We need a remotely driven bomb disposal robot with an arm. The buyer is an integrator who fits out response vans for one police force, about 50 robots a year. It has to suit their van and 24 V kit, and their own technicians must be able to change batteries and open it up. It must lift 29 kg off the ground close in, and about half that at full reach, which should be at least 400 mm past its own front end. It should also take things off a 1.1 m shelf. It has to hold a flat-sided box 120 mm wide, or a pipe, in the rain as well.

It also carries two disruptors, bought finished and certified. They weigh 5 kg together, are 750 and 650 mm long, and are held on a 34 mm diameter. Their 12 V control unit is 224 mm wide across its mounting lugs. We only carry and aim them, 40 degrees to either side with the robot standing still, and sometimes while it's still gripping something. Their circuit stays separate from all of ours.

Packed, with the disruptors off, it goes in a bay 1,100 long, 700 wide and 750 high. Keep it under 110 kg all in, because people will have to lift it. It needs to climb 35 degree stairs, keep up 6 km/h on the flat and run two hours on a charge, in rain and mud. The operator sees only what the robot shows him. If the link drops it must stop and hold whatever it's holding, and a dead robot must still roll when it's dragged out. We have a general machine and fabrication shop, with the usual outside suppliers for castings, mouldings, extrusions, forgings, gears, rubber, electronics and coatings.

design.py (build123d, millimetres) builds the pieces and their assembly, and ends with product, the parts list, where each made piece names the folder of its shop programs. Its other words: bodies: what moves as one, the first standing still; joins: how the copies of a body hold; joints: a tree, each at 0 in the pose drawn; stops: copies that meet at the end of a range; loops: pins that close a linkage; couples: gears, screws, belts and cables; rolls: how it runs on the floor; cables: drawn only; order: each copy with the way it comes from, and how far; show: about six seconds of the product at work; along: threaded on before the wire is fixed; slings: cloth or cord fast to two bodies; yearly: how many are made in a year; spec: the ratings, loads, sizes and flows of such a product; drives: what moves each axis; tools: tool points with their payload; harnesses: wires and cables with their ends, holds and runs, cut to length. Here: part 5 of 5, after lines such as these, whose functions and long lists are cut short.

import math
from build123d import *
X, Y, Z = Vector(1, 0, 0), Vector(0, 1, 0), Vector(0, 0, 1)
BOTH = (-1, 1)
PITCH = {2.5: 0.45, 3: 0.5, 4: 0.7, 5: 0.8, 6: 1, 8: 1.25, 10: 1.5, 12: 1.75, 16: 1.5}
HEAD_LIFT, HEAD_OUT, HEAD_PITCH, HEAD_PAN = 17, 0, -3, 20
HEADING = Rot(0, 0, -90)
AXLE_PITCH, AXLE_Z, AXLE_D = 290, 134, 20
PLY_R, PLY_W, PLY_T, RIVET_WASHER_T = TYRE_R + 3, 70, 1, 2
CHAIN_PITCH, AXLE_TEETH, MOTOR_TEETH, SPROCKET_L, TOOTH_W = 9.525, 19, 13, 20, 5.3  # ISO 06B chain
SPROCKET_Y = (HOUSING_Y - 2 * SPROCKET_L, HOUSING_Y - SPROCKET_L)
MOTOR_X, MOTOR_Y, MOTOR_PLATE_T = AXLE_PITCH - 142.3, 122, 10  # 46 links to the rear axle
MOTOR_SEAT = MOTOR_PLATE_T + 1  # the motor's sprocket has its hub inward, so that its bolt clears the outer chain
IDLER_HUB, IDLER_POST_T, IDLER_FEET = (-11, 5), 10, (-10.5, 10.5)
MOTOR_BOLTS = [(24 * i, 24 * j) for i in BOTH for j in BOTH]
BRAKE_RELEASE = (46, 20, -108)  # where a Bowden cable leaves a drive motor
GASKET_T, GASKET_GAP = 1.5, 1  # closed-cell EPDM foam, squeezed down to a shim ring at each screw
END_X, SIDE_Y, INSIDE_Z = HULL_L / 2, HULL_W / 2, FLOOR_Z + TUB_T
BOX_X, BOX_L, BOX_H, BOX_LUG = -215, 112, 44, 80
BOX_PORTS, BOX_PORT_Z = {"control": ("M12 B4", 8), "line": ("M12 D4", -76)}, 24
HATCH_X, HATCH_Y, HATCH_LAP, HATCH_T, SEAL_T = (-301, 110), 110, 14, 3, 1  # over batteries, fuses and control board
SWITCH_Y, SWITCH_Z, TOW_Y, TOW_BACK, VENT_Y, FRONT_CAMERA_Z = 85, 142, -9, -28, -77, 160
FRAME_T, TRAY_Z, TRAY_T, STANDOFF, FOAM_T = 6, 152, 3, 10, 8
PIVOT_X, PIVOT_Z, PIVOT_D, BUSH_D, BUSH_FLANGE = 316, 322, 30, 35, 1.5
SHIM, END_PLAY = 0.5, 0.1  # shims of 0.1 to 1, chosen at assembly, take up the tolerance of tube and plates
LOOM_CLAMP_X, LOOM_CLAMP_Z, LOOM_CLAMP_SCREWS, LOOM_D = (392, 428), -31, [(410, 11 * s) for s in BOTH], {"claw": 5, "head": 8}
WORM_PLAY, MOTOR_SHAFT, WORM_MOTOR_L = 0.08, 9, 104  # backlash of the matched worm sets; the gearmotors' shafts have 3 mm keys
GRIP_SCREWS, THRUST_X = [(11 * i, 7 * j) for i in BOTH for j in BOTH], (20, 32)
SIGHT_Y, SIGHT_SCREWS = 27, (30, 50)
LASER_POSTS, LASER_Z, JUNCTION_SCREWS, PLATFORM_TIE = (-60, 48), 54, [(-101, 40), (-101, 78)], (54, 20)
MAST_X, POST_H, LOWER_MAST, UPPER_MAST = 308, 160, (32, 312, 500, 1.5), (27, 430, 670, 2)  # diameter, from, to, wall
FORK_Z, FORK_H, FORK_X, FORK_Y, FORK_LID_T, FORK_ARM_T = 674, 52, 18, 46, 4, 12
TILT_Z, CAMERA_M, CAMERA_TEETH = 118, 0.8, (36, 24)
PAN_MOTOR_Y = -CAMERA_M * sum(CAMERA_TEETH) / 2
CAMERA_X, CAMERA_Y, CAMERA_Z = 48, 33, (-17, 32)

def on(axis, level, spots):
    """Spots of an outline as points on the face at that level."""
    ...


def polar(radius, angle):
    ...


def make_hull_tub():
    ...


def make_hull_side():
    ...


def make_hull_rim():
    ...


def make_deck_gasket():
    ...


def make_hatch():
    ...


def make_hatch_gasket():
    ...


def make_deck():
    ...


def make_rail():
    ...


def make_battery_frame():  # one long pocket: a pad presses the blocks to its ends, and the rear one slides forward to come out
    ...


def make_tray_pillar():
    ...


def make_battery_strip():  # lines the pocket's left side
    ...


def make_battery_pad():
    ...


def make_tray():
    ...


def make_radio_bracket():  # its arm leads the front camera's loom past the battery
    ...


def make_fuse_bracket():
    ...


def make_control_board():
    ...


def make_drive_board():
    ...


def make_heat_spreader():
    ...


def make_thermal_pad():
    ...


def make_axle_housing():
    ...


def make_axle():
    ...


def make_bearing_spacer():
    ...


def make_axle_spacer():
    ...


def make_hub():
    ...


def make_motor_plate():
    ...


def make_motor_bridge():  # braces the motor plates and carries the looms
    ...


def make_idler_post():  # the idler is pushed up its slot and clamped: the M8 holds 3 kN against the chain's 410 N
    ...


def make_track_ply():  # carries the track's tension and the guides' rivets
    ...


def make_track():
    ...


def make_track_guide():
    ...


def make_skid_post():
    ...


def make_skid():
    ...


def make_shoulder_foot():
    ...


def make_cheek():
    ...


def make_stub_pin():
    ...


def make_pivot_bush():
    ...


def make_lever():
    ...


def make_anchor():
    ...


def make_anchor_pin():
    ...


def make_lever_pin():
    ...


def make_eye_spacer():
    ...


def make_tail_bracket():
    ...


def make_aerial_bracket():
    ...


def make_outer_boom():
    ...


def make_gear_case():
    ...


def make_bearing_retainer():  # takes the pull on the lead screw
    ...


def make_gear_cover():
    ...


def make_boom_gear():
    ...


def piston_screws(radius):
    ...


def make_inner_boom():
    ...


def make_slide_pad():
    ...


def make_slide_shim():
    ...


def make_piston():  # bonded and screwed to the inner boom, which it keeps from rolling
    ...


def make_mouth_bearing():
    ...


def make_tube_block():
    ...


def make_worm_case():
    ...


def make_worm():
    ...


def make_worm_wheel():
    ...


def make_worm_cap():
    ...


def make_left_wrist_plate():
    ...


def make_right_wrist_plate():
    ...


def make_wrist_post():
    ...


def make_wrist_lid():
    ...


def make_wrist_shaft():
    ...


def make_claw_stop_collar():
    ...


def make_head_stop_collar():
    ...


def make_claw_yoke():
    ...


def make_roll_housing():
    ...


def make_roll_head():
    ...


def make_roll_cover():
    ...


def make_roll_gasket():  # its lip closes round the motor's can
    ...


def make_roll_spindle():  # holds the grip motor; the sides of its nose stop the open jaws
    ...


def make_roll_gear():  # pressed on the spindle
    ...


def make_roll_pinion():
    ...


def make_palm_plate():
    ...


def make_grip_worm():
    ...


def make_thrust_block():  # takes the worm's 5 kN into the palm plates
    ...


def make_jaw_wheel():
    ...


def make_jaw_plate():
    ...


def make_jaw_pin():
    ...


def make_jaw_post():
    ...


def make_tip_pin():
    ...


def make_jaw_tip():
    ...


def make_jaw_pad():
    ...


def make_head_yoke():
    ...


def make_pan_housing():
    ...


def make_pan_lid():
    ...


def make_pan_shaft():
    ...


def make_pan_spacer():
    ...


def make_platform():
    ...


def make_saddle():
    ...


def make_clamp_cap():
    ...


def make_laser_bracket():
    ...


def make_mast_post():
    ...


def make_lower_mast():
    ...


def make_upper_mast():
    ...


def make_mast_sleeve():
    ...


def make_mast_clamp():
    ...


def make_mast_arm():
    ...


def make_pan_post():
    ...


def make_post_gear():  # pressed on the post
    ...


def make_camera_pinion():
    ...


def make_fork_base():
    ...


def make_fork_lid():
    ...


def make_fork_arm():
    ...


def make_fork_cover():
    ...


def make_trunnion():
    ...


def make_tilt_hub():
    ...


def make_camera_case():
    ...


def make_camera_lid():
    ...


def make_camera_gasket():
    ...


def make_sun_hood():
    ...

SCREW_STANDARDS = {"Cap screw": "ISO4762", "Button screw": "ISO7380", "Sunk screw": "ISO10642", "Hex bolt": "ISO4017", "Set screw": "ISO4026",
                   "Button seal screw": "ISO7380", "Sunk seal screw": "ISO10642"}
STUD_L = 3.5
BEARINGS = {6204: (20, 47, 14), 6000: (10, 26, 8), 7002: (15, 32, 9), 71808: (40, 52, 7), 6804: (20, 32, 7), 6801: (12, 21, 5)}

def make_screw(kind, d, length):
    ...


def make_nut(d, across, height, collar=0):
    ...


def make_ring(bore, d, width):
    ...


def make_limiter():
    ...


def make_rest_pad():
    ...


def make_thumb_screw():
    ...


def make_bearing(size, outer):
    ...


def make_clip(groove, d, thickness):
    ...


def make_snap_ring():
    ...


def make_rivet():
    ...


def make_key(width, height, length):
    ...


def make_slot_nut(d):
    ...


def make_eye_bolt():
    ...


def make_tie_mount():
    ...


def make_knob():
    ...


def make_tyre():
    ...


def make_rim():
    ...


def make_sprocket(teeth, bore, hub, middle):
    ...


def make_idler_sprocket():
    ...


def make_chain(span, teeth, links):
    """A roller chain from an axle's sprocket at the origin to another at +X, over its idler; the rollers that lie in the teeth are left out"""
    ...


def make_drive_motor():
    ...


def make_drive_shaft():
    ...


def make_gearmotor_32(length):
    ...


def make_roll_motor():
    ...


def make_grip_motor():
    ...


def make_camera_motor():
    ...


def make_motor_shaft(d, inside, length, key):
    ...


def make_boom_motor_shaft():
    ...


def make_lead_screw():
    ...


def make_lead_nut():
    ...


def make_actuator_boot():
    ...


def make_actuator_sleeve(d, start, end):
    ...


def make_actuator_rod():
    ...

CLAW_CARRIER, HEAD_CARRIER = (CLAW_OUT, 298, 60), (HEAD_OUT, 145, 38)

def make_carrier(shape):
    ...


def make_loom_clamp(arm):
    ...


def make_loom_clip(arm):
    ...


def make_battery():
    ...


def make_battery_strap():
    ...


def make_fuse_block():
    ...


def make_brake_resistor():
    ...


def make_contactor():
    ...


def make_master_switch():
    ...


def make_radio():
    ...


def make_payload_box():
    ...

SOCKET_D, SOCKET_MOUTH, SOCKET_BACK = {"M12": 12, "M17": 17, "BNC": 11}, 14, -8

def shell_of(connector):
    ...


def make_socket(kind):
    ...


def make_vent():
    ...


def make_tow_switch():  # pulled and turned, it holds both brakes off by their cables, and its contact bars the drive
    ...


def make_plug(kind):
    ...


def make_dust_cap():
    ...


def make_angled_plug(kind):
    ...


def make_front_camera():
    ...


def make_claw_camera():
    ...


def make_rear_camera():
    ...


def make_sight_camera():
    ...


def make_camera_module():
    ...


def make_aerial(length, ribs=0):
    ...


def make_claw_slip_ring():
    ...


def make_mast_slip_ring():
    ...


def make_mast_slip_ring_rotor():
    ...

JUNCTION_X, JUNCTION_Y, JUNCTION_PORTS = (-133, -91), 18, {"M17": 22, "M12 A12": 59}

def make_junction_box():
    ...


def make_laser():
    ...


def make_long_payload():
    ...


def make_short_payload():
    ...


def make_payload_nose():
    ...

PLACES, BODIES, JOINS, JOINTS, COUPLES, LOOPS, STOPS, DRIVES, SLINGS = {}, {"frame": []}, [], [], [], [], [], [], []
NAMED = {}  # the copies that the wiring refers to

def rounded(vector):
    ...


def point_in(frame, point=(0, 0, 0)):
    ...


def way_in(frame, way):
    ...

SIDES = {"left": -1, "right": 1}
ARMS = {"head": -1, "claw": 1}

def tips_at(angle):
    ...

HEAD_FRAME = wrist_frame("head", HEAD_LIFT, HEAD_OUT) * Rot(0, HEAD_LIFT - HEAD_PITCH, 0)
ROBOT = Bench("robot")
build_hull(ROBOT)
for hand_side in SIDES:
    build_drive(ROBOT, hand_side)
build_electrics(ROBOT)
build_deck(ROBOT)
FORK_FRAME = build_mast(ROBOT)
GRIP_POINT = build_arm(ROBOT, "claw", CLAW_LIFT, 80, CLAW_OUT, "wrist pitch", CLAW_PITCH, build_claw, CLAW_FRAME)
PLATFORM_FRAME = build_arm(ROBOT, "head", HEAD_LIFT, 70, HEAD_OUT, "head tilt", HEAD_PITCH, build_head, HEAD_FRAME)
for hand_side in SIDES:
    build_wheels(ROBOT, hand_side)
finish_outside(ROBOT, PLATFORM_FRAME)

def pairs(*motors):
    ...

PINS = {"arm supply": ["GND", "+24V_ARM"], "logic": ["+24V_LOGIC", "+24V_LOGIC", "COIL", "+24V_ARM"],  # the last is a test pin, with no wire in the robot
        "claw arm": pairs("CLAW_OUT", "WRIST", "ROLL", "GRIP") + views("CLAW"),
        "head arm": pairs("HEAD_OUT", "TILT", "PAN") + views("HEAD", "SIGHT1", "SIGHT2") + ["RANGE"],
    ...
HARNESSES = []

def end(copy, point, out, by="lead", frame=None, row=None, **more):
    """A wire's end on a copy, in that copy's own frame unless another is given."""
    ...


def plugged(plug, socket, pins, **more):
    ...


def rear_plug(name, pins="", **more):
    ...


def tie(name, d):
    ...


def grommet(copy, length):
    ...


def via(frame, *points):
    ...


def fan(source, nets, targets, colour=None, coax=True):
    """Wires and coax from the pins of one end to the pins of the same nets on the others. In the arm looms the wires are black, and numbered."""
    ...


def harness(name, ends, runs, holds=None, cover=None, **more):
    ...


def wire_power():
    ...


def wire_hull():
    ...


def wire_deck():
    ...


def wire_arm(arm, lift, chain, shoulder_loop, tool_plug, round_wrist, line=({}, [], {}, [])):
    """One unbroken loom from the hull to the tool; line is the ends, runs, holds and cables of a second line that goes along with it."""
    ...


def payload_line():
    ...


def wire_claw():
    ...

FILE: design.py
def wire_head():
    nets, top = PINS["head arm"][6:], PLATFORM_FRAME
    wire_arm("head", HEAD_LIFT, HEAD_CARRIER, 237, plugged(NAMED["junction M17"], "Junction box-1", 12, fitted_in_place=True),
             [250, *via(HEAD_FRAME, (0, 52, -42), (42, 56, -10), (10, 57, 22))], payload_line())
    harness("head pan motor", {"box": end("Junction box-1", (JUNCTION_X[0], JUNCTION_Y, 76), -X, row=Y), "motor": end(NAMED["head pan motor"], (0, 0, -WORM_MOTOR_L), -Z, row=Y)}, [["box", 55, "motor"]],
            cover="sleeve", **fan("box", pairs("PAN"), {"motor": pairs("PAN")}, "black"))
    ends = {"plug": plugged(NAMED["junction M12 A12"], "Junction box-1", 12), "laser": end("Laser-1", (26, 0, LASER_Z + 8), Y, row=X),
            "right": end("Sight camera-1", (28, 8.5, 12), Y, row=X), "left": end("Sight camera-2", (28, -7, 6), -Y, row=X)}
    leads = fan("plug", nets, {"left": nets[:4], "right": nets[:2] + nets[4:6]}, "black")
    wires = leads["wires"] + fan("plug", [None] * 6 + nets[6:] + nets[:2], {"laser": nets[:2] + nets[6:]}, "black")["wires"]
    harness("sights", ends, [["plug", 270, *via(HEAD_FRAME, (52, 60, 62), (98, 52, 112)), "platform", 75, "left"], ["platform", 60, "right"],
                             ["platform", 160, *via(top, (32, 0, 42), (32, -50, 68)), "laser"]], {"platform": tie("platform tie", 4)}, "sleeve",
            wires=[[*w[:4], min(w[4], 0.2)] for w in wires], cables=leads["cables"])


def wire_mast():
    nets, fork, tilt = PINS["mast"], FORK_FRAME, FORK_FRAME * Pos(0, 0, TILT_Z)
    # The cable lies coiled in the tube, so that the mast slides, and can be lifted out of its post and laid down for the transport case
    coil = via(Pos(MAST_X, 0, 0), *(polar(8.5, k * math.pi / 2) + Z * (262 + 17 * k) for k in range(21)))
    harness("mast", {"plug": rear_plug("mast", 12, fitted_in_place=True), "ring": end("Mast slip ring-1", (0, 0, -20), -Z, row=X)}, [["plug", 60, "post", 555, *coil, "ring"]],
            {"post": grommet("Post grommet-1", 10)}, "sleeve", **fan("plug", nets, {"ring": nets}, "black"))
    ends = {"ring": end("Mast slip ring rotor-1", (0, 0, 14), Z, row=X), "pan": end("Camera motor-2", (0, PAN_MOTOR_Y + 10, 46), Y, "solder", frame=fork, row=X),
            "tilt": end("Camera motor-1", (-4, -8, 10), Z, "solder", frame=tilt, row=X), "camera": end("Camera module-1", (16, 4, 20), -X, "solder", frame=tilt, row=Y, after="@camera")}
    holds = {"fork": {"at": point_in(fork, (0, 14, 42)), "along": way_in(fork, Y)}, "arm": grommet("Fork grommet-1", FORK_LID_T), "case": tie("camera tie", 2.6)}
    harness("mast camera", ends, [["ring", 21, "fork", 33, *via(fork, (0, 35, 44)), "arm", 140, *via(tilt, (0, 43, -9), (0, 34, 0), (-4, 16, 1), (-18, 7, 9), (-26, 15, 22)), "case", 52, *via(tilt, (3, 9, 26)), "tilt"], ["pan", 29, "fork"],
                                  ["case", 35, "camera"]],
            holds, **fan("ring", nets, {"pan": nets[:2], "tilt": nets[2:4], "camera": nets[4:]}, coax=False), after="Mast slip ring-1")  # video and its return are a twisted pair


def release_cable(side):
    """A Bowden cable from the tow knob to a brake's release lever."""
    s, (up, stop, level) = SIDES[side], BRAKE_RELEASE
    ends = [MOTOR_X + stop, s * (MOTOR_Y + level), AXLE_Z + up], [END_X + TOW_BACK, TOW_Y + 2.6 * s, SWITCH_Z]
    return {"d": 4, "finish": "black plastic", "through": [["frame", point, [1, 0, 0]] for point in ends]}


for lay in (wire_power, wire_hull, wire_deck, wire_claw, wire_head, wire_mast):
    lay()

# ---------------------------------------------------------------- parts list

ALUMINIUM, SHEET, STRONG, PROFILE = "aluminium 6061-T6", "aluminium 5052-H32", "aluminium 7075-T6", "aluminium 6063-T6"
STAINLESS, STEEL, BRONZE, ACETAL = "stainless steel 303", "steel C45", "phosphor bronze", "acetal (POM)"
TOUGH, BEARING_STEEL = "alloy steel 42CrMo4", "bearing steel 100Cr6"
PAINT, BLACK, GOLD = "#1d1d20 paint", "#202023 anodised aluminium", "#d9bf4e anodised aluminium"

MADE = [
    (SHEET, PAINT, ["Hull tub", "Hull side", "Hull rim", "Deck", "Hatch"]),
    (SHEET, BLACK, ["Aerial bracket", "Gear cover", "Wrist lid", "Roll cover", "Fork cover", "Sun hood"]),
    (SHEET, "aluminium", ["Tray", "Radio bracket", "Fuse bracket", "Motor bridge"]),
    ("rubber NR", "#3a3836 rubber", ["Track"]),
    ("rubber NR", "#d9bf4e rubber", ["Jaw pad"]),
    ("foam", "black foam", ["Deck gasket", "Battery pad", "Battery strip"]),
    ("silicone", "grey silicone", ["Thermal pad"]),
    ("silicone", "black silicone", ["Hatch gasket", "Roll gasket", "Camera gasket"]),
    ("FR4", "green", ["Control board", "Drive board"]),
    (PROFILE, "aluminium", ["Rail"]),
    (ALUMINIUM, "aluminium", ["Tray pillar", "Heat spreader", "Motor plate", "Laser bracket", "Bearing spacer", "Axle spacer", "Pan spacer", "Jaw post", "Idler post", "Piston", "Mast sleeve"]),
    (ALUMINIUM, BLACK, ["Axle housing", "Hub", "Skid post", "Shoulder foot", "Cheek", "Lever", "Anchor", "Tail bracket", "Outer boom", "Inner boom",
        "Gear case", "Tube block", "Worm case", "Worm cap", "Left wrist plate", "Right wrist plate", "Wrist post", "Claw yoke", "Roll housing", "Roll head",
        "Head yoke", "Pan housing", "Pan lid", "Platform", "Saddle", "Clamp cap", "Mast post", "Lower mast", "Upper mast", "Mast clamp", "Mast arm",
        "Fork base", "Fork lid", "Fork arm", "Camera case", "Camera lid", "Pan post"]),
    (STRONG, BLACK, ["Palm plate", "Jaw plate", "Claw stop collar", "Head stop collar"]),
    (STRONG, GOLD, ["Jaw tip"]),
    (ACETAL, "black plastic", ["Skid", "Slide pad", "Eye spacer", "Battery frame"]),
    (STAINLESS, "stainless steel", ["Axle", "Stub pin", "Anchor pin", "Jaw pin", "Tip pin", "Wrist shaft", "Pan shaft", "Roll spindle", "Trunnion", "Tilt hub"]),
    ("stainless steel 304", "blackened steel", ["Track guide"]),
    (TOUGH, "nickel", ["Lever pin"]),
    ("stainless steel 304", "stainless steel", ["Bearing retainer", "Slide shim"]),
    (BRONZE, "bronze", ["Pivot bush", "Roll gear", "Thrust block"]),
    ("brass C360", "brass", ["Mouth bearing", "Post gear", "Camera pinion"]),
    (STEEL, "blackened steel", ["Boom gear", "Roll pinion"]),
]


def thread(d, start, way, length, male=False, pitch=None):
    return {"male": male, "d": d, "pitch": pitch or PITCH[d], "from": rounded(Vector(start)), "to": rounded(Vector(start) + way * length)}


def bought(what, finish, grams, threads=(), material="mild steel S235", **more):
    return {"bought": what, "finish": finish, "material": material, "grams": grams, **({"threads": list(threads)} if threads else {}), **more}


def motor_pieces(name, what, grams, threads=(), shaft_grams=15, shaft_threads=()):
    return {name: bought(what, "black paint", grams, threads), name + " shaft": bought(what, "steel", shaft_grams, shaft_threads)}


PANEL = thread(16, (0, 0, 0), -Z, -SOCKET_BACK, True, 1.5)
WHEEL = "pneumatic wheel 2.80/2.50-4 on a split steel rim"
ACTUATOR = "linear actuator 24 V 3 A, 2.5 kN at 7.5 mm/s, 130 stroke, self-locking, with adjustable limit switches and rubber boot"
IDLER = "idler sprocket 06B, 13 teeth, on a sealed ball bearing with a bush for M8"
LEAD_SCREW = "lead screw Tr16x4 with machined end and bronze nut"
CAMERA_MOTOR = "gear motor 24 V 1.5 W 300:1, 10 rpm, 0.9 N m, with a lip seal on its shaft"
CLAW_RING, MAST_RING = "pancake slip ring, 2 ways of 2 A", "capsule slip ring 12.4, 12 ways of 2 A"
SHORT_PAYLOAD = "short disruptor, certified payload (inert envelope)"
CARRIER = "cable chain 26 x 15, radius 38, 30 links with snap-open bars, with end brackets"

BOUGHT = {
    "Lock nut M8": {"bought": "ISO7040 M8"}, "Thin nut M12": {"bought": "ISO4035 M12x1"}, "Standoff": {"bought": "STANDOFF M3x10"}, "Wave washer": {"bought": "DIN137 M8"},
    "Dowel 4x24": {"bought": "ISO2338 4x24"}, "Rivet": {"bought": "RIVET 6x8"}, "Clip 6": {"bought": "DIN6799 6"}, "Clip 9": {"bought": "DIN6799 9"},
    **{f"Dowel {d}x{length}": bought(f"hardened dowel {d} m6 x {length}, ISO 8734", "steel", grams, material=BEARING_STEEL)
       for d, length, grams in ((4, 12, 1.2), (6, 32, 7), (8, 12, 4.7), (8, 20, 7.9))},
    "Pivot shim": bought("shim ring 30 x 42 x 0.5, DIN 988", "stainless steel", 2.7, material="stainless steel 304"),
    "Snap ring": bought("snap ring SW 40 for shafts", "blackened steel", 3.4, material="spring steel"),
    "Rivet washer": bought("large washer 6.4 x 17 x 2, DIN 7349", "stainless steel", 3, material="stainless steel 304"),
    "Sealing washer": bought("bonded sealing washer M8", "zinc steel", 1),
    "Thumb screw M6x12": bought("knurled thumb screw M6x12, head 14 x 8", "stainless steel", 12, [thread(6, (0, 0, 0), -Z, 12, True)], STAINLESS),
    "Rest pad": bought("rubber buffer 32 x 12 with steel bush", "black rubber", 11, material="rubber NBR"),
    "Track ply": bought("endless woven aramid band 70 x 1, rubber-coated on both faces", "black fabric", 155, material="fabric"),
    "Worm": bought("case-hardened and ground worm, module 2.5, one start, matched to its wheel", "steel", 180, material="case-hardening steel 16MnCr5"),
    "Worm wheel": bought("throated worm wheel, module 2.5, 26 teeth, aluminium bronze, bored and keyed", "bronze", 400, material=BRONZE),
    "Grip worm": bought("case-hardened and ground worm, module 2, one start, matched to its wheels", "steel", 80, material="case-hardening steel 16MnCr5"),
    "Jaw wheel": bought("throated worm wheel, module 2, 20 teeth, aluminium bronze, bored and drilled", "bronze", 150, material=BRONZE),
    "Shim ring": bought("shim ring 6 x 12 x 1, DIN 988", "stainless steel", 0.7, material="stainless steel 304"),
    "Limiter M5": bought("headed compression limiter sleeve for M5", "brass", 3.2, material="brass C360"),
    "Panel nut": bought("panel lock nut M16x1.5", "nickel", 3, [thread(16, (0, 0, 0), Z, 3)], "brass C360"),
    "Vent": bought("membrane vent M16x1.5, for the batteries' gas", "black plastic", 4, [PANEL], "PA6"),
    "Post grommet": bought("split cable grommet 12 x 10", "black rubber", 1, material="rubber EPDM"),
    "Fork grommet": bought("split cable grommet 7 x 4", "black rubber", 0.2, material="rubber EPDM"),
    "Cable bush": bought("rubber cable sleeve 8 x 9", "black rubber", 0.2, material="rubber EPDM"),
    "End washer": bought("large washer 8.4 x 24 x 2, ISO 7093", "zinc steel", 6),
    "Thrust washer": bought("thrust washer 12 x 18 x 1", "bronze", 1, material=BRONZE),
    "Key 6x6x36": bought("parallel key 6x6x36, DIN 6885 A", "steel", 10, material=STEEL),
    "Key 6x6x28": bought("parallel key 6x6x28, DIN 6885 A", "steel", 8, material=STEEL),
    "Key 8x7x22": bought("parallel key 8x7x22, DIN 6885 A", "steel", 9, material=STEEL),
    "Key 8x7x45": bought("parallel key 8x7x45, DIN 6885 A", "steel", 19, material=STEEL),
    **{f"Thrust bearing {race} race": bought("needle thrust bearing 8x21x4 (AXK 0821 with its washers)", "steel", 4, material=BEARING_STEEL) for race in ("shaft", "housing")},
    "Shaft seal": bought("radial shaft seal 28x47x7", "black rubber", 14, material="rubber NBR"),
    **{f"Slot nut M{d}": bought(f"slot nut M{d} for slot 8", "zinc steel", 12, [thread(d, (0, 0, -1), -Z, 8.5)]) for d in (6, 8)},
    "Eye bolt": bought("eye bolt M8, stainless", "stainless steel", 55, [thread(8, (0, 0, 0), -Z, 15, True)], "stainless steel 304"),
    "Tie mount": bought("cable tie mount with M4 stud", "black plastic", 1, [thread(4, (0, 0, 0), -Z, STUD_L, True)], "PA6"),
    "Clamp knob": bought("star knob 44 with M6x25 stud", "black plastic", 25, [thread(6, (0, 0, 0), -Z, 25, True)], "PA6-GF30"),
    "Window": bought("glass window 38 x 2", "clear", 6, material="glass"),
    "Tyre": bought(WHEEL, "#262524 rubber", 720, material="rubber NR"),
    "Rim": bought(WHEEL, "black paint", 520),
    "Axle sprocket": bought("sprocket 06B, 19 teeth, bore 20 with keyway", "blackened steel", 170, material=STEEL),
    "Motor sprocket": bought("sprocket 06B, 13 teeth, bore 15 with keyway", "blackened steel", 100, material=STEEL),
    "Idler sprocket": bought(IDLER, "blackened steel", 45, material=STEEL), "Idler hub": bought(IDLER, "steel", 25, material=BEARING_STEEL),
    "Axle chain": bought("roller chain 06B, 80 links", "steel", 310, material=STEEL),
    "Motor chain": bought("roller chain 06B, 46 links", "steel", 180, material=STEEL),
    **motor_pieces("Drive motor", "planetary gear motor 14:1, flat brushless, 24 V 500 W (700 W for 10 minutes), with Hall sensors and spring-applied brake", 2900, [thread(6, p, -Z, 13) for p in on(Z, 0, MOTOR_BOLTS)],
                   130, [thread(8, (0, 0, MOTOR_SEAT + SPROCKET_L), -Z, 17)]),
    **motor_pieces("Boom motor", "planetary gear motor 32, 24 V 60 W 28:1", 400, shaft_threads=[thread(5, (0, 0, 18.8), -Z, 10)]),
    **motor_pieces("Worm motor", "planetary gear motor 32, 24 V 60 W 190:1, 8 N m, sealed, with a no-back lock on its shaft", 500),
    **motor_pieces("Roll motor", "planetary gear motor 28, 24 V 20 W 264:1, sealed, with a no-back lock on its shaft", 230, [thread(3, (11 * s, 0, 0), -Z, 6.5) for s in BOTH], 6),
    **motor_pieces("Grip motor", "planetary gear motor 32, 24 V 25 W 411:1, 8 N m, with a no-back lock on its shaft", 360, [thread(3, p, -Z, 6.5) for p in on(Z, 0, GRIP_SCREWS)], 22),
    "Camera motor": bought(CAMERA_MOTOR, "steel", 40, [thread(3, (9 * s, 0, z), way, 6) for s in BOTH for z, way in ((0, -Z), (-26, Z))]),
    "Tilt motor shaft": bought(CAMERA_MOTOR, "steel", 6), "Pan motor shaft": bought(CAMERA_MOTOR, "steel", 5),
    "Lead screw": bought(LEAD_SCREW, "steel", 490, [thread(5, (0, 0, 25.2), Z, 10)], STEEL),
    "Lead nut": bought(LEAD_SCREW, "bronze", 140, [thread(4, point, -way, 5.6) for point, way in piston_screws(14.5)], BRONZE),
    "Actuator motor": bought(ACTUATOR, "#35302f paint", 650, material=ALUMINIUM), "Actuator tube": bought(ACTUATOR, "aluminium", 100, material=ALUMINIUM),
    "Actuator wiper": bought(ACTUATOR, "dark grey plastic", 20, material="PA6-GF30"), "Actuator rod": bought(ACTUATOR, "stainless steel", 230, material="stainless steel 304"),
    **{arm.capitalize() + " cable chain": bought(CARRIER, "black plastic", 85, material="PA6", flexible=True) for arm in ARMS},
    **{arm.capitalize() + " loom clamp": bought(f"split clamp block for a line of {d}", "black plastic", 18, material="PA6") for arm, d in LOOM_D.items()},
    **{arm.capitalize() + " loom clip": bought(f"P-clip for a line of {d}", "black plastic", 1, material="PA6") for arm, d in LOOM_D.items()},
    "Battery": bought("sealed lead-acid battery 12 V 20 Ah, as a pack with covered poles, SB50 socket and handles", "dark grey plastic", 6100, material="ABS"),
    "Battery strap": bought("battery strap 25 wide, with cam buckle and end plates", "black fabric", 60, material="PA6"),
    "Brake resistor": bought("aluminium-housed resistor 3.3 ohm 100 W (300 W for 20 s), with leads", "aluminium", 70, material=ALUMINIUM),
    "Fuse block": bought("fuse block 32 V with a slow 70 A main fuse, 3 A fuses for logic and charger, and boots for its studs", "black plastic", 70, material="PA6-GF30 V0"),
    "Contactor": bought("sealed contactor 100 A, coil 24 V 3 W", "black plastic", 190, material="PA6-GF30 V0"),
    "Master switch": bought("battery master switch 48 V 100 A, with panel seal", "red plastic", 90, [thread(4, (20 * s, 0, 0), -Z, 9) for s in BOTH], "PA6-GF30 V0"),
    "Tow switch": bought("sealed twist-lock pull control M16x1.5, with two Bowden cables and a signal contact", "black plastic", 90, [PANEL], "PA6-GF30"),
    "Radio": bought("data, audio and video radio 12 V 8 W", "aluminium", 280, material=ALUMINIUM),
    "Payload box": bought("payload interface unit 12 V, certified and sealed, with key switch and two outputs", "#2c2b30 paint", 800,
                          [thread(12, (BOX_L / 2 + 4, y, BOX_PORT_Z), X, 10, True, 1) for _, y in BOX_PORTS.values()], ALUMINIUM),
    "Dust cap": bought("dust cap M12", "black plastic", 2, [thread(12, (0, 0, 0), -Z, 9, pitch=1)], "PA6-GF30"),
    "Front camera": bought("sealed drive camera with lamps, microphone and speaker, 12 V 4 W", "black paint", 80, [PANEL], ALUMINIUM),
    "Claw camera": bought("sealed flange camera 12 V 1 W, with an O-ring on its spigot", "black paint", 70, material=ALUMINIUM),
    "Rear camera": bought("sealed drive camera 12 V 1 W", "black paint", 60, [thread(12, (0, 0, 0), Z, 18, True, 1)], ALUMINIUM),
    "Sight camera": bought("sealed bullet camera with foot, 12 V 1 W", "#55585e paint", 75, [thread(4, (x, 0, 0), Z, 9.5) for x in SIGHT_SCREWS], ALUMINIUM),
    "Camera module": bought("autofocus camera module, 48 megapixels, with 25x digital zoom under serial control and composite output, 12 V 2 W", "black plastic", 45, [thread(3, (27, 10 * s, CAMERA_Z[0] + 4), Z, 6) for s in BOTH], ALUMINIUM),
    "Laser": bought("laser pointer and rangefinder 12 V 2 W", "#3a3d44 paint", 380, [thread(4, (x + 6 * s, 0, LASER_Z), -Y, 8) for x in LASER_POSTS for s in BOTH], ALUMINIUM),
    "Data aerial": bought("sleeved data aerial", "black plastic", 130, [thread(12, (0, 0, 0), -Z, 18, True, 1)], "PA6-GF30"),
    "Video aerial": bought("stub video aerial", "black plastic", 55, [thread(12, (0, 0, 0), -Z, 18, True, 1)], "PA6-GF30"),
    "Claw slip ring": bought(CLAW_RING, "black plastic", 8, [thread(3, (9 * s, 0, 0), Z, 6) for s in BOTH], ALUMINIUM),
    "Claw slip ring rotor": bought(CLAW_RING, "black plastic", 3, material="PC"),
    "Mast slip ring": bought(MAST_RING, "black plastic", 6, material="PC"), "Mast slip ring rotor": bought(MAST_RING, "black plastic", 2, material="PC"),
    "Junction box": bought("sealed distribution box, M17 in, M12 and lead out", "black plastic", 130,
                           [thread(SOCKET_D[shell_of(kind)], (JUNCTION_X[1], JUNCTION_Y, z), X, 10, True, 1) for kind, z in JUNCTION_PORTS.items()], "PA6-GF30"),
    "Long payload": bought("long disruptor, certified payload (inert envelope)", "aluminium", 2900, material="stainless steel 304"),
    "Short payload": bought(SHORT_PAYLOAD, "aluminium", 1900, material="stainless steel 304"),
    "Payload nose": bought(SHORT_PAYLOAD, "black paint", 200),
}
OTHER_BEARINGS = {71808: "sealed angular contact ball bearing 40x52x7 (71808 AC)", 7002: "angular contact ball bearing 15x32x9 (7002 A)"}
for size in BEARINGS:
    for race in ("inner", "outer"):
        BOUGHT[f"Bearing {size} {race}"] = bought(OTHER_BEARINGS[size], "steel", 15, material=BEARING_STEEL) if size in OTHER_BEARINGS else {"bought": f"BEARING {size}"}
for connector in (name for name in PLACES if name.startswith(("Socket", "Plug", "Angled plug"))):
    form, shell, code = map(str.strip, connector.partition(shell_of(connector)))
    coding = f", {code[0]}-coded, {code[1:]} pins" if code else ""
    if form == "Socket":
        BOUGHT[connector] = bought(f"sealed panel socket {shell}{coding}, with leads", "nickel", 22, [PANEL, thread(SOCKET_D[shell], (0, 0, 4), Z, 10, True, 1)], "brass C360")
    else:  # the potting seals and holds each wire, and the boot is shrunk onto the jacket or the loom's closed sleeve
        BOUGHT[connector] = bought(f"sealed {form.lower()} {shell}{coding}, with potting back shell and glue-lined shrink boot, its insert set in steps of 45 degrees",
                                   "black plastic", 24, [thread(SOCKET_D[shell], (0, 0, 0), -Z, 9, pitch=1)], "PA6-GF30")
for screw_name in PLACES:
    screw_kind, _, screw_size = screw_name.rpartition(" ")
    if screw_kind in SCREW_STANDARDS:
        BOUGHT[screw_name] = {"bought": f"{SCREW_STANDARDS[screw_kind]} {screw_size}" + " with O-ring under the head" * ("seal" in screw_kind), "finish": "stainless steel"}


def copies(name, piece):
    return [HEADING * place * piece for place in PLACES[name]]


def set_down(data):
    """Takes every point and direction from the hull's frame to the floor's."""
    if isinstance(data, dict):
        return {key: set_down(value) for key, value in data.items()}
    if isinstance(data, list):
        return point_in(HEADING, data) if len(data) == 3 and all(isinstance(v, (int, float)) for v in data) else [set_down(value) for value in data]
    return data


if __name__ == "__main__":
    assembly = Compound(children=[
        *copies("Hull tub", make_hull_tub()),  # Hull tub
        *copies("Hull side", make_hull_side()),  # Hull side
        *copies("Hull rim", make_hull_rim()),  # Hull rim
        *copies("Idler post", make_idler_post()),  # Idler post
        *copies("Axle housing", make_axle_housing()),  # Axle housing
        *copies("Bearing spacer", make_bearing_spacer()),  # Bearing spacer
        *copies("Axle", make_axle()),  # Axle
        *copies("Axle spacer", make_axle_spacer()),  # Axle spacer
        *copies("Motor plate", make_motor_plate()),  # Motor plate
        *copies("Battery frame", make_battery_frame()),  # Battery frame
        *copies("Battery strip", make_battery_strip()),  # Battery strip
        *copies("Tray pillar", make_tray_pillar()),  # Tray pillar
        *copies("Heat spreader", make_heat_spreader()),  # Heat spreader
        *copies("Thermal pad", make_thermal_pad()),  # Thermal pad
        *copies("Drive board", make_drive_board()),  # Drive board
        *copies("Tray", make_tray()),  # Tray
        *copies("Radio bracket", make_radio_bracket()),  # Radio bracket
        *copies("Fuse bracket", make_fuse_bracket()),  # Fuse bracket
        *copies("Battery pad", make_battery_pad()),  # Battery pad
        *copies("Control board", make_control_board()),  # Control board
        *copies("Motor bridge", make_motor_bridge()),  # Motor bridge
        *copies("Deck", make_deck()),  # Deck
        *copies("Hatch", make_hatch()),  # Hatch
        *copies("Hatch gasket", make_hatch_gasket()),  # Hatch gasket
        *copies("Rail", make_rail()),  # Rail
        *copies("Anchor", make_anchor()),  # Anchor
        *copies("Anchor pin", make_anchor_pin()),  # Anchor pin
        *copies("Rest pad", make_rest_pad()),  # Rest pad
        *copies("Shoulder foot", make_shoulder_foot()),  # Shoulder foot
        *copies("Tail bracket", make_tail_bracket()),  # Tail bracket
        *copies("Cheek", make_cheek()),  # Cheek
        *copies("Stub pin", make_stub_pin()),  # Stub pin
        *copies("Mast post", make_mast_post()),  # Mast post
        *copies("Deck gasket", make_deck_gasket()),  # Deck gasket
        *copies("Lower mast", make_lower_mast()),  # Lower mast
        *copies("Mast arm", make_mast_arm()),  # Mast arm
        *copies("Mast clamp", make_mast_clamp()),  # Mast clamp
        *copies("Camera case", make_camera_case()),  # Camera case
        *copies("Fork arm", make_fork_arm()),  # Fork arm
        *copies("Trunnion", make_trunnion()),  # Trunnion
        *copies("Tilt hub", make_tilt_hub()),  # Tilt hub
        *copies("Fork lid", make_fork_lid()),  # Fork lid
        *copies("Camera pinion", make_camera_pinion()),  # Camera pinion
        *copies("Fork base", make_fork_base()),  # Fork base
        *copies("Pan post", make_pan_post()),  # Pan post
        *copies("Post gear", make_post_gear()),  # Post gear
        *copies("Fork cover", make_fork_cover()),  # Fork cover
        *copies("Camera lid", make_camera_lid()),  # Camera lid
        *copies("Camera gasket", make_camera_gasket()),  # Camera gasket
        *copies("Sun hood", make_sun_hood()),  # Sun hood
        *copies("Upper mast", make_upper_mast()),  # Upper mast
        *copies("Mast sleeve", make_mast_sleeve()),  # Mast sleeve
        *copies("Gear case", make_gear_case()),  # Gear case
        *copies("Bearing retainer", make_bearing_retainer()),  # Bearing retainer
        *copies("Boom gear", make_boom_gear()),  # Boom gear
        *copies("Gear cover", make_gear_cover()),  # Gear cover
        *copies("Inner boom", make_inner_boom()),  # Inner boom
        *copies("Piston", make_piston()),  # Piston
        *copies("Slide pad", make_slide_pad()),  # Slide pad
        *copies("Slide shim", make_slide_shim()),  # Slide shim
        *copies("Outer boom", make_outer_boom()),  # Outer boom
        *copies("Mouth bearing", make_mouth_bearing()),  # Mouth bearing
        *copies("Lever", make_lever()),  # Lever
        *copies("Pivot bush", make_pivot_bush()),  # Pivot bush
        *copies("Lever pin", make_lever_pin()),  # Lever pin
        *copies("Worm case", make_worm_case()),  # Worm case
        *copies("Wrist shaft", make_wrist_shaft()),  # Wrist shaft
        *copies("Worm wheel", make_worm_wheel()),  # Worm wheel
        *copies("Claw stop collar", make_claw_stop_collar()),  # Claw stop collar
        *copies("Right wrist plate", make_right_wrist_plate()),  # Right wrist plate
        *copies("Left wrist plate", make_left_wrist_plate()),  # Left wrist plate
        *copies("Worm", make_worm()),  # Worm
        *copies("Worm cap", make_worm_cap()),  # Worm cap
        *copies("Wrist post", make_wrist_post()),  # Wrist post
        *copies("Wrist lid", make_wrist_lid()),  # Wrist lid
        *copies("Tube block", make_tube_block()),  # Tube block
        *copies("Roll spindle", make_roll_spindle()),  # Roll spindle
        *copies("Grip worm", make_grip_worm()),  # Grip worm
        *copies("Thrust block", make_thrust_block()),  # Thrust block
        *copies("Roll head", make_roll_head()),  # Roll head
        *copies("Roll gear", make_roll_gear()),  # Roll gear
        *copies("Roll housing", make_roll_housing()),  # Roll housing
        *copies("Roll pinion", make_roll_pinion()),  # Roll pinion
        *copies("Roll cover", make_roll_cover()),  # Roll cover
        *copies("Roll gasket", make_roll_gasket()),  # Roll gasket
        *copies("Palm plate", make_palm_plate()),  # Palm plate
        *copies("Jaw wheel", make_jaw_wheel()),  # Jaw wheel
        *copies("Jaw plate", make_jaw_plate()),  # Jaw plate
        *copies("Jaw post", make_jaw_post()),  # Jaw post
        *copies("Jaw tip", make_jaw_tip()),  # Jaw tip
        *copies("Jaw pad", make_jaw_pad()),  # Jaw pad
        *copies("Jaw pin", make_jaw_pin()),  # Jaw pin
        *copies("Tip pin", make_tip_pin()),  # Tip pin
        *copies("Claw yoke", make_claw_yoke()),  # Claw yoke
        *copies("Eye spacer", make_eye_spacer()),  # Eye spacer
        *copies("Head stop collar", make_head_stop_collar()),  # Head stop collar
        *copies("Pan housing", make_pan_housing()),  # Pan housing
        *copies("Pan shaft", make_pan_shaft()),  # Pan shaft
        *copies("Pan spacer", make_pan_spacer()),  # Pan spacer
        *copies("Pan lid", make_pan_lid()),  # Pan lid
        *copies("Head yoke", make_head_yoke()),  # Head yoke
        *copies("Platform", make_platform()),  # Platform
        *copies("Saddle", make_saddle()),  # Saddle
        *copies("Laser bracket", make_laser_bracket()),  # Laser bracket
        *copies("Hub", make_hub()),  # Hub
        *copies("Track", make_track()),  # Track
        *copies("Track guide", make_track_guide()),  # Track guide
        *copies("Skid post", make_skid_post()),  # Skid post
        *copies("Skid", make_skid()),  # Skid
        *copies("Aerial bracket", make_aerial_bracket()),  # Aerial bracket
        *copies("Clamp cap", make_clamp_cap()),  # Clamp cap
        *copies("Eye bolt", make_eye_bolt()),  # Eye bolt
        *copies("Sealing washer", make_ring(8.2, 16, SEAL_T)),  # Sealing washer
        *copies("Lock nut M8", make_nut(8, 13, 6.8, 2.4)),  # Lock nut M8
        *copies("Front camera", make_front_camera()),  # Front camera
        *copies("Socket M12 T4", make_socket("M12")),  # Socket M12 T4
        *copies("Socket M12 A4", make_socket("M12")),  # Socket M12 A4
        *copies("Socket M12 A8", make_socket("M12")),  # Socket M12 A8
        *copies("Socket M12 A12", make_socket("M12")),  # Socket M12 A12
        *copies("Socket M12 L4", make_socket("M12")),  # Socket M12 L4
        *copies("Socket M17", make_socket("M17")),  # Socket M17
        *copies("Socket BNC", make_socket("BNC")),  # Socket BNC
        *copies("Vent", make_vent()),  # Vent
        *copies("Tow switch", make_tow_switch()),  # Tow switch
        *copies("Panel nut", make_nut(16, 19, 3)),  # Panel nut
        *copies("Master switch", make_master_switch()),  # Master switch
        *copies("Shaft seal", make_ring(28, 47, 7)),  # Shaft seal
        *copies("Key 6x6x36", make_key(6, 6, 36)),  # Key 6x6x36
        *copies("Axle sprocket", make_sprocket(AXLE_TEETH, AXLE_D, 38, SPROCKET_L / 2)),  # Axle sprocket
        *copies("End washer", make_ring(8.4, 24, 2)),  # End washer
        *copies("Drive motor", make_drive_motor()),  # Drive motor
        *copies("Drive motor shaft", make_drive_shaft()),  # Drive motor shaft
        *copies("Motor sprocket", make_sprocket(MOTOR_TEETH, 15, 30, SPROCKET_Y[0] + SPROCKET_L / 2 - MOTOR_Y - MOTOR_SEAT)),  # Motor sprocket
        *copies("Idler sprocket", make_idler_sprocket()),  # Idler sprocket
        *copies("Idler hub", make_ring(8.1, 20, IDLER_HUB[1] - IDLER_HUB[0])),  # Idler hub
        *copies("Motor chain", make_chain(AXLE_PITCH - MOTOR_X, MOTOR_TEETH, 46)),  # Motor chain
        *copies("Axle chain", make_chain(AXLE_PITCH, AXLE_TEETH, 80)),  # Axle chain
        *copies("Fuse block", make_fuse_block()),  # Fuse block
        *copies("Contactor", make_contactor()),  # Contactor
        *copies("Brake resistor", make_brake_resistor()),  # Brake resistor
        *copies("Tie mount", make_tie_mount()),  # Tie mount
        *copies("Battery", make_battery()),  # Battery
        *copies("Battery strap", make_battery_strap()),  # Battery strap
        *copies("Standoff", make_ring(3, 4.2, STANDOFF)),  # Standoff
        *copies("Radio", make_radio()),  # Radio
        *copies("Thumb screw M6x12", make_thumb_screw()),  # Thumb screw M6x12
        *copies("Slot nut M8", make_slot_nut(8)),  # Slot nut M8
        *copies("Slot nut M6", make_slot_nut(6)),  # Slot nut M6
        *copies("Dowel 4x24", make_ring(0, 4, 24)),  # Dowel 4x24
        *copies("Post grommet", make_ring(3.9, 12.3, 10)),  # Post grommet
        *copies("Payload box", make_payload_box()),  # Payload box
        *copies("Shim ring", make_ring(6.1, 12, GASKET_GAP)),  # Shim ring
        *copies("Pivot shim", make_ring(PIVOT_D + 0.1, 42, SHIM)),  # Pivot shim
        *copies("Rear camera", make_rear_camera()),  # Rear camera
        *copies("Thin nut M12", make_nut(12, 18, 6)),  # Thin nut M12
        *copies("Video aerial", make_aerial(62, 16)),  # Video aerial
        *copies("Window", make_ring(0, 38, 2)),  # Window
        *copies("Camera motor", make_camera_motor()),  # Camera motor
        *copies("Tilt motor shaft", make_motor_shaft(6, 15, 15, 8)),  # Tilt motor shaft
        *copies("Camera module", make_camera_module()),  # Camera module
        *copies("Cable bush", make_ring(6.8, 8.2, 9)),  # Cable bush
        *copies("Fork grommet", make_ring(2.7, 7.2, FORK_LID_T)),  # Fork grommet
        *copies("Pan motor shaft", make_motor_shaft(6, 15, 7.5, 7)),  # Pan motor shaft
        *copies("Mast slip ring", make_mast_slip_ring()),  # Mast slip ring
        *copies("Mast slip ring rotor", make_mast_slip_ring_rotor()),  # Mast slip ring rotor
        *copies("Lead screw", make_lead_screw()),  # Lead screw
        *copies("Boom motor", make_gearmotor_32(90)),  # Boom motor
        *copies("Boom motor shaft", make_boom_motor_shaft()),  # Boom motor shaft
        *copies("Lead nut", make_lead_nut()),  # Lead nut
        *copies("Key 8x7x45", make_key(8, 7, 45)),  # Key 8x7x45
        *copies("Worm motor", make_gearmotor_32(WORM_MOTOR_L)),  # Worm motor
        *copies("Worm motor shaft", make_motor_shaft(MOTOR_SHAFT, 20, 22, 19.5)),  # Worm motor shaft
        *copies("Claw cable chain", make_carrier(CLAW_CARRIER)),  # Claw cable chain
        *copies("Claw loom clamp", make_loom_clamp("claw")),  # Claw loom clamp
        *copies("Claw loom clip", make_loom_clip("claw")),  # Claw loom clip
        *copies("Grip motor", make_grip_motor()),  # Grip motor
        *copies("Grip motor shaft", make_motor_shaft(MOTOR_SHAFT, 15, 33, 17.5)),  # Grip motor shaft
        *copies("Thrust washer", make_ring(12, 18, 1)),  # Thrust washer
        *copies("Thrust bearing shaft race", make_ring(8, 21, 2)),  # Thrust bearing shaft race
        *copies("Thrust bearing housing race", make_ring(8.2, 21, 2)),  # Thrust bearing housing race
        *copies("Roll motor", make_roll_motor()),  # Roll motor
        *copies("Roll motor shaft", make_motor_shaft(MOTOR_SHAFT, 15, 14.8, 9.3)),  # Roll motor shaft
        *copies("Claw camera", make_claw_camera()),  # Claw camera
        *copies("Claw slip ring", make_claw_slip_ring()),  # Claw slip ring
        *copies("Claw slip ring rotor", make_ring(0, 10, 13.9)),  # Claw slip ring rotor
        *copies("Clip 6", make_clip(6, 12, 0.7)),  # Clip 6
        *copies("Wave washer", make_ring(8.4, 16, 0.5)),  # Wave washer
        *copies("Snap ring", make_snap_ring()),  # Snap ring
        *copies("Dowel 4x12", make_ring(0, 4, 12)),  # Dowel 4x12
        *copies("Dowel 6x32", make_ring(0, 6, 32)),  # Dowel 6x32
        *copies("Dowel 8x12", make_ring(0, 8, 12)),  # Dowel 8x12
        *copies("Dowel 8x20", make_ring(0, 8, 20)),  # Dowel 8x20
        *copies("Actuator motor", make_actuator_boot()),  # Actuator motor
        *copies("Actuator tube", make_actuator_sleeve(32, 130, 222)),  # Actuator tube
        *copies("Actuator wiper", make_actuator_sleeve(35, 222, 243)),  # Actuator wiper
        *copies("Actuator rod", make_actuator_rod()),  # Actuator rod
        *copies("Clip 9", make_clip(9, 18.5, 1.1)),  # Clip 9
        *copies("Head cable chain", make_carrier(HEAD_CARRIER)),  # Head cable chain
        *copies("Head loom clamp", make_loom_clamp("head")),  # Head loom clamp
        *copies("Head loom clip", make_loom_clip("head")),  # Head loom clip
        *copies("Key 8x7x22", make_key(8, 7, 22)),  # Key 8x7x22
        *copies("Junction box", make_junction_box()),  # Junction box
        *copies("Sight camera", make_sight_camera()),  # Sight camera
        *copies("Laser", make_laser()),  # Laser
        *copies("Key 6x6x28", make_key(6, 6, 28)),  # Key 6x6x28
        *copies("Rim", make_rim()),  # Rim
        *copies("Tyre", make_tyre()),  # Tyre
        *copies("Track ply", make_track_ply()),  # Track ply
        *copies("Rivet", make_rivet()),  # Rivet
        *copies("Rivet washer", make_ring(6.4, 17, RIVET_WASHER_T)),  # Rivet washer
        *copies("Limiter M5", make_limiter()),  # Limiter M5
        *copies("Data aerial", make_aerial(224)),  # Data aerial
        *copies("Angled plug M12 T4", make_angled_plug("M12")),  # Angled plug M12 T4
        *copies("Angled plug M12 A4", make_angled_plug("M12")),  # Angled plug M12 A4
        *copies("Angled plug M12 A8", make_angled_plug("M12")),  # Angled plug M12 A8
        *copies("Angled plug M12 A12", make_angled_plug("M12")),  # Angled plug M12 A12
        *copies("Angled plug M17", make_angled_plug("M17")),  # Angled plug M17
        *copies("Angled plug BNC", make_angled_plug("BNC")),  # Angled plug BNC
        *copies("Dust cap", make_dust_cap()),  # Dust cap

        *copies("Plug M17", make_plug("M17")),  # Plug M17
        *copies("Plug M12 D4", make_plug("M12")),  # Plug M12 D4
        *copies("Plug M12 A12", make_plug("M12")),  # Plug M12 A12
        *copies("Long payload", make_long_payload()),  # Long payload
        *copies("Clamp knob", make_knob()),  # Clamp knob
        *copies("Short payload", make_short_payload()),  # Short payload
        *copies("Payload nose", make_payload_nose()),  # Payload nose
        *copies("Bearing 6000 inner", make_bearing(6000, outer=False)),  # Bearing 6000 inner
        *copies("Bearing 6000 outer", make_bearing(6000, outer=True)),  # Bearing 6000 outer
        *copies("Bearing 6204 inner", make_bearing(6204, outer=False)),  # Bearing 6204 inner
        *copies("Bearing 6204 outer", make_bearing(6204, outer=True)),  # Bearing 6204 outer
        *copies("Bearing 6801 inner", make_bearing(6801, outer=False)),  # Bearing 6801 inner
        *copies("Bearing 6801 outer", make_bearing(6801, outer=True)),  # Bearing 6801 outer
        *copies("Bearing 6804 inner", make_bearing(6804, outer=False)),  # Bearing 6804 inner
        *copies("Bearing 6804 outer", make_bearing(6804, outer=True)),  # Bearing 6804 outer
        *copies("Bearing 71808 inner", make_bearing(71808, outer=False)),  # Bearing 71808 inner
        *copies("Bearing 71808 outer", make_bearing(71808, outer=True)),  # Bearing 71808 outer
        *copies("Bearing 7002 inner", make_bearing(7002, outer=False)),  # Bearing 7002 inner
        *copies("Bearing 7002 outer", make_bearing(7002, outer=True)),  # Bearing 7002 outer
        *copies("Button screw M3x5", make_screw("Button screw", 3, 5)),  # Button screw M3x5
        *copies("Button screw M3x6", make_screw("Button screw", 3, 6)),  # Button screw M3x6
        *copies("Button screw M3x8", make_screw("Button screw", 3, 8)),  # Button screw M3x8
        *copies("Button screw M3x10", make_screw("Button screw", 3, 10)),  # Button screw M3x10
        *copies("Button screw M4x8", make_screw("Button screw", 4, 8)),  # Button screw M4x8
        *copies("Button screw M4x10", make_screw("Button screw", 4, 10)),  # Button screw M4x10
        *copies("Button screw M4x12", make_screw("Button screw", 4, 12)),  # Button screw M4x12
        *copies("Button screw M5x8", make_screw("Button screw", 5, 8)),  # Button screw M5x8
        *copies("Button screw M5x12", make_screw("Button screw", 5, 12)),  # Button screw M5x12
        *copies("Button screw M5x14", make_screw("Button screw", 5, 14)),  # Button screw M5x14
        *copies("Button screw M5x16", make_screw("Button screw", 5, 16)),  # Button screw M5x16
        *copies("Button screw M5x18", make_screw("Button screw", 5, 18)),  # Button screw M5x18
        *copies("Button screw M6x14", make_screw("Button screw", 6, 14)),  # Button screw M6x14
        *copies("Button screw M6x16", make_screw("Button screw", 6, 16)),  # Button screw M6x16
        *copies("Button screw M6x20", make_screw("Button screw", 6, 20)),  # Button screw M6x20
        *copies("Button screw M8x20", make_screw("Button screw", 8, 20)),  # Button screw M8x20
        *copies("Button screw M8x75", make_screw("Button screw", 8, 75)),  # Button screw M8x75
        *copies("Button seal screw M5x12", make_screw("Button screw", 5, 12)),  # Button seal screw M5x12
        *copies("Button seal screw M6x16", make_screw("Button screw", 6, 16)),  # Button seal screw M6x16
        *copies("Cap screw M3x6", make_screw("Cap screw", 3, 6)),  # Cap screw M3x6
        *copies("Cap screw M3x16", make_screw("Cap screw", 3, 16)),  # Cap screw M3x16
        *copies("Cap screw M4x10", make_screw("Cap screw", 4, 10)),  # Cap screw M4x10
        *copies("Cap screw M4x16", make_screw("Cap screw", 4, 16)),  # Cap screw M4x16
        *copies("Cap screw M4x30", make_screw("Cap screw", 4, 30)),  # Cap screw M4x30
        *copies("Cap screw M4x50", make_screw("Cap screw", 4, 50)),  # Cap screw M4x50
        *copies("Cap screw M5x8", make_screw("Cap screw", 5, 8)),  # Cap screw M5x8
        *copies("Cap screw M5x16", make_screw("Cap screw", 5, 16)),  # Cap screw M5x16
        *copies("Cap screw M5x18", make_screw("Cap screw", 5, 18)),  # Cap screw M5x18
        *copies("Cap screw M5x25", make_screw("Cap screw", 5, 25)),  # Cap screw M5x25
        *copies("Cap screw M5x30", make_screw("Cap screw", 5, 30)),  # Cap screw M5x30
        *copies("Cap screw M5x40", make_screw("Cap screw", 5, 40)),  # Cap screw M5x40
        *copies("Cap screw M6x6", make_screw("Cap screw", 6, 6)),  # Cap screw M6x6
        *copies("Cap screw M6x14", make_screw("Cap screw", 6, 14)),  # Cap screw M6x14
        *copies("Cap screw M6x25", make_screw("Cap screw", 6, 25)),  # Cap screw M6x25
        *copies("Cap screw M6x50", make_screw("Cap screw", 6, 50)),  # Cap screw M6x50
        *copies("Cap screw M6x65", make_screw("Cap screw", 6, 65)),  # Cap screw M6x65
        *copies("Cap screw M8x25", make_screw("Cap screw", 8, 25)),  # Cap screw M8x25
        *copies("Cap screw M8x80", make_screw("Cap screw", 8, 80)),  # Cap screw M8x80
        *copies("Hex bolt M8x16", make_screw("Hex bolt", 8, 16)),  # Hex bolt M8x16
        *copies("Hex bolt M8x40", make_screw("Hex bolt", 8, 40)),  # Hex bolt M8x40
        *copies("Set screw M5x5", make_screw("Set screw", 5, 5)),  # Set screw M5x5
        *copies("Set screw M6x10", make_screw("Set screw", 6, 10)),  # Set screw M6x10
        *copies("Sunk screw M3x8", make_screw("Sunk screw", 3, 8)),  # Sunk screw M3x8
        *copies("Sunk screw M3x10", make_screw("Sunk screw", 3, 10)),  # Sunk screw M3x10
        *copies("Sunk screw M4x14", make_screw("Sunk screw", 4, 14)),  # Sunk screw M4x14
        *copies("Sunk screw M4x12", make_screw("Sunk screw", 4, 12)),  # Sunk screw M4x12
        *copies("Sunk screw M4x16", make_screw("Sunk screw", 4, 16)),  # Sunk screw M4x16
        *copies("Sunk screw M5x16", make_screw("Sunk screw", 5, 16)),  # Sunk screw M5x16
        *copies("Sunk screw M6x16", make_screw("Sunk screw", 6, 16)),  # Sunk screw M6x16
        *copies("Sunk seal screw M4x8", make_screw("Sunk screw", 4, 8)),  # Sunk seal screw M4x8
        *copies("Sunk seal screw M4x12", make_screw("Sunk screw", 4, 12)),  # Sunk seal screw M4x12
        *copies("Sunk seal screw M5x16", make_screw("Sunk screw", 5, 16)),  # Sunk seal screw M5x16
        *copies("Sunk seal screw M5x20", make_screw("Sunk screw", 5, 20)),  # Sunk seal screw M5x20
    ])

product = {
    "name": "Bomb disposal robot with claw arm and payload arm",
    "yearly": 50,
    "pieces": {**{name: {"folder": name.lower().replace(" ", "_"), "material": material, "finish": finish} for material, finish, names in MADE for name in names}, **BOUGHT},
    "bodies": BODIES, "joins": JOINS, "joints": set_down(JOINTS), "couples": COUPLES, "loops": set_down(LOOPS), "stops": STOPS, "drives": DRIVES, "slings": SLINGS,
    "tools": [{"on": "Roll spindle-1", "at": set_down(GRIP_POINT), "payload_kg": 29}],  # between the pads; the rating close in, about half of it at full reach
    "rolls": {"along": way_in(HEADING, -X), "wheels": [[side + " drive", NAMED[side, "rear"]] for side in SIDES]},
    "harnesses": set_down(HARNESSES),
    "cables": set_down([release_cable(side) for side in SIDES]),
    "order": set_down(ROBOT.steps),
    "show": [{"move": {"roll": 250, "camera pan": -20, "head pan": -20}, "seconds": 1.2},
             {"move": {"claw shoulder": -28, "claw telescope": 110, "wrist pitch": -45, "grip": 20, **tips_at(-15), "camera tilt": -25}, "seconds": 1.6},
             {"move": {"claw roll": 84, "grip": -14, **tips_at(14)}, "seconds": 0.9},
             {"move": {"claw shoulder": 12, "claw telescope": -120, "wrist pitch": -20, "camera tilt": 10}, "seconds": 1.4},
             {"move": {"head shoulder": 25, "head telescope": 220, "head tilt": -38, "head pan": 10, "camera pan": 15, "roll": 0}, "seconds": 1.5}],
    "spec": {"grams": 84000 + 5000, "volts": 24, "run_hours": 2},  # the robot with its batteries, and an estimate for the two payloads
}
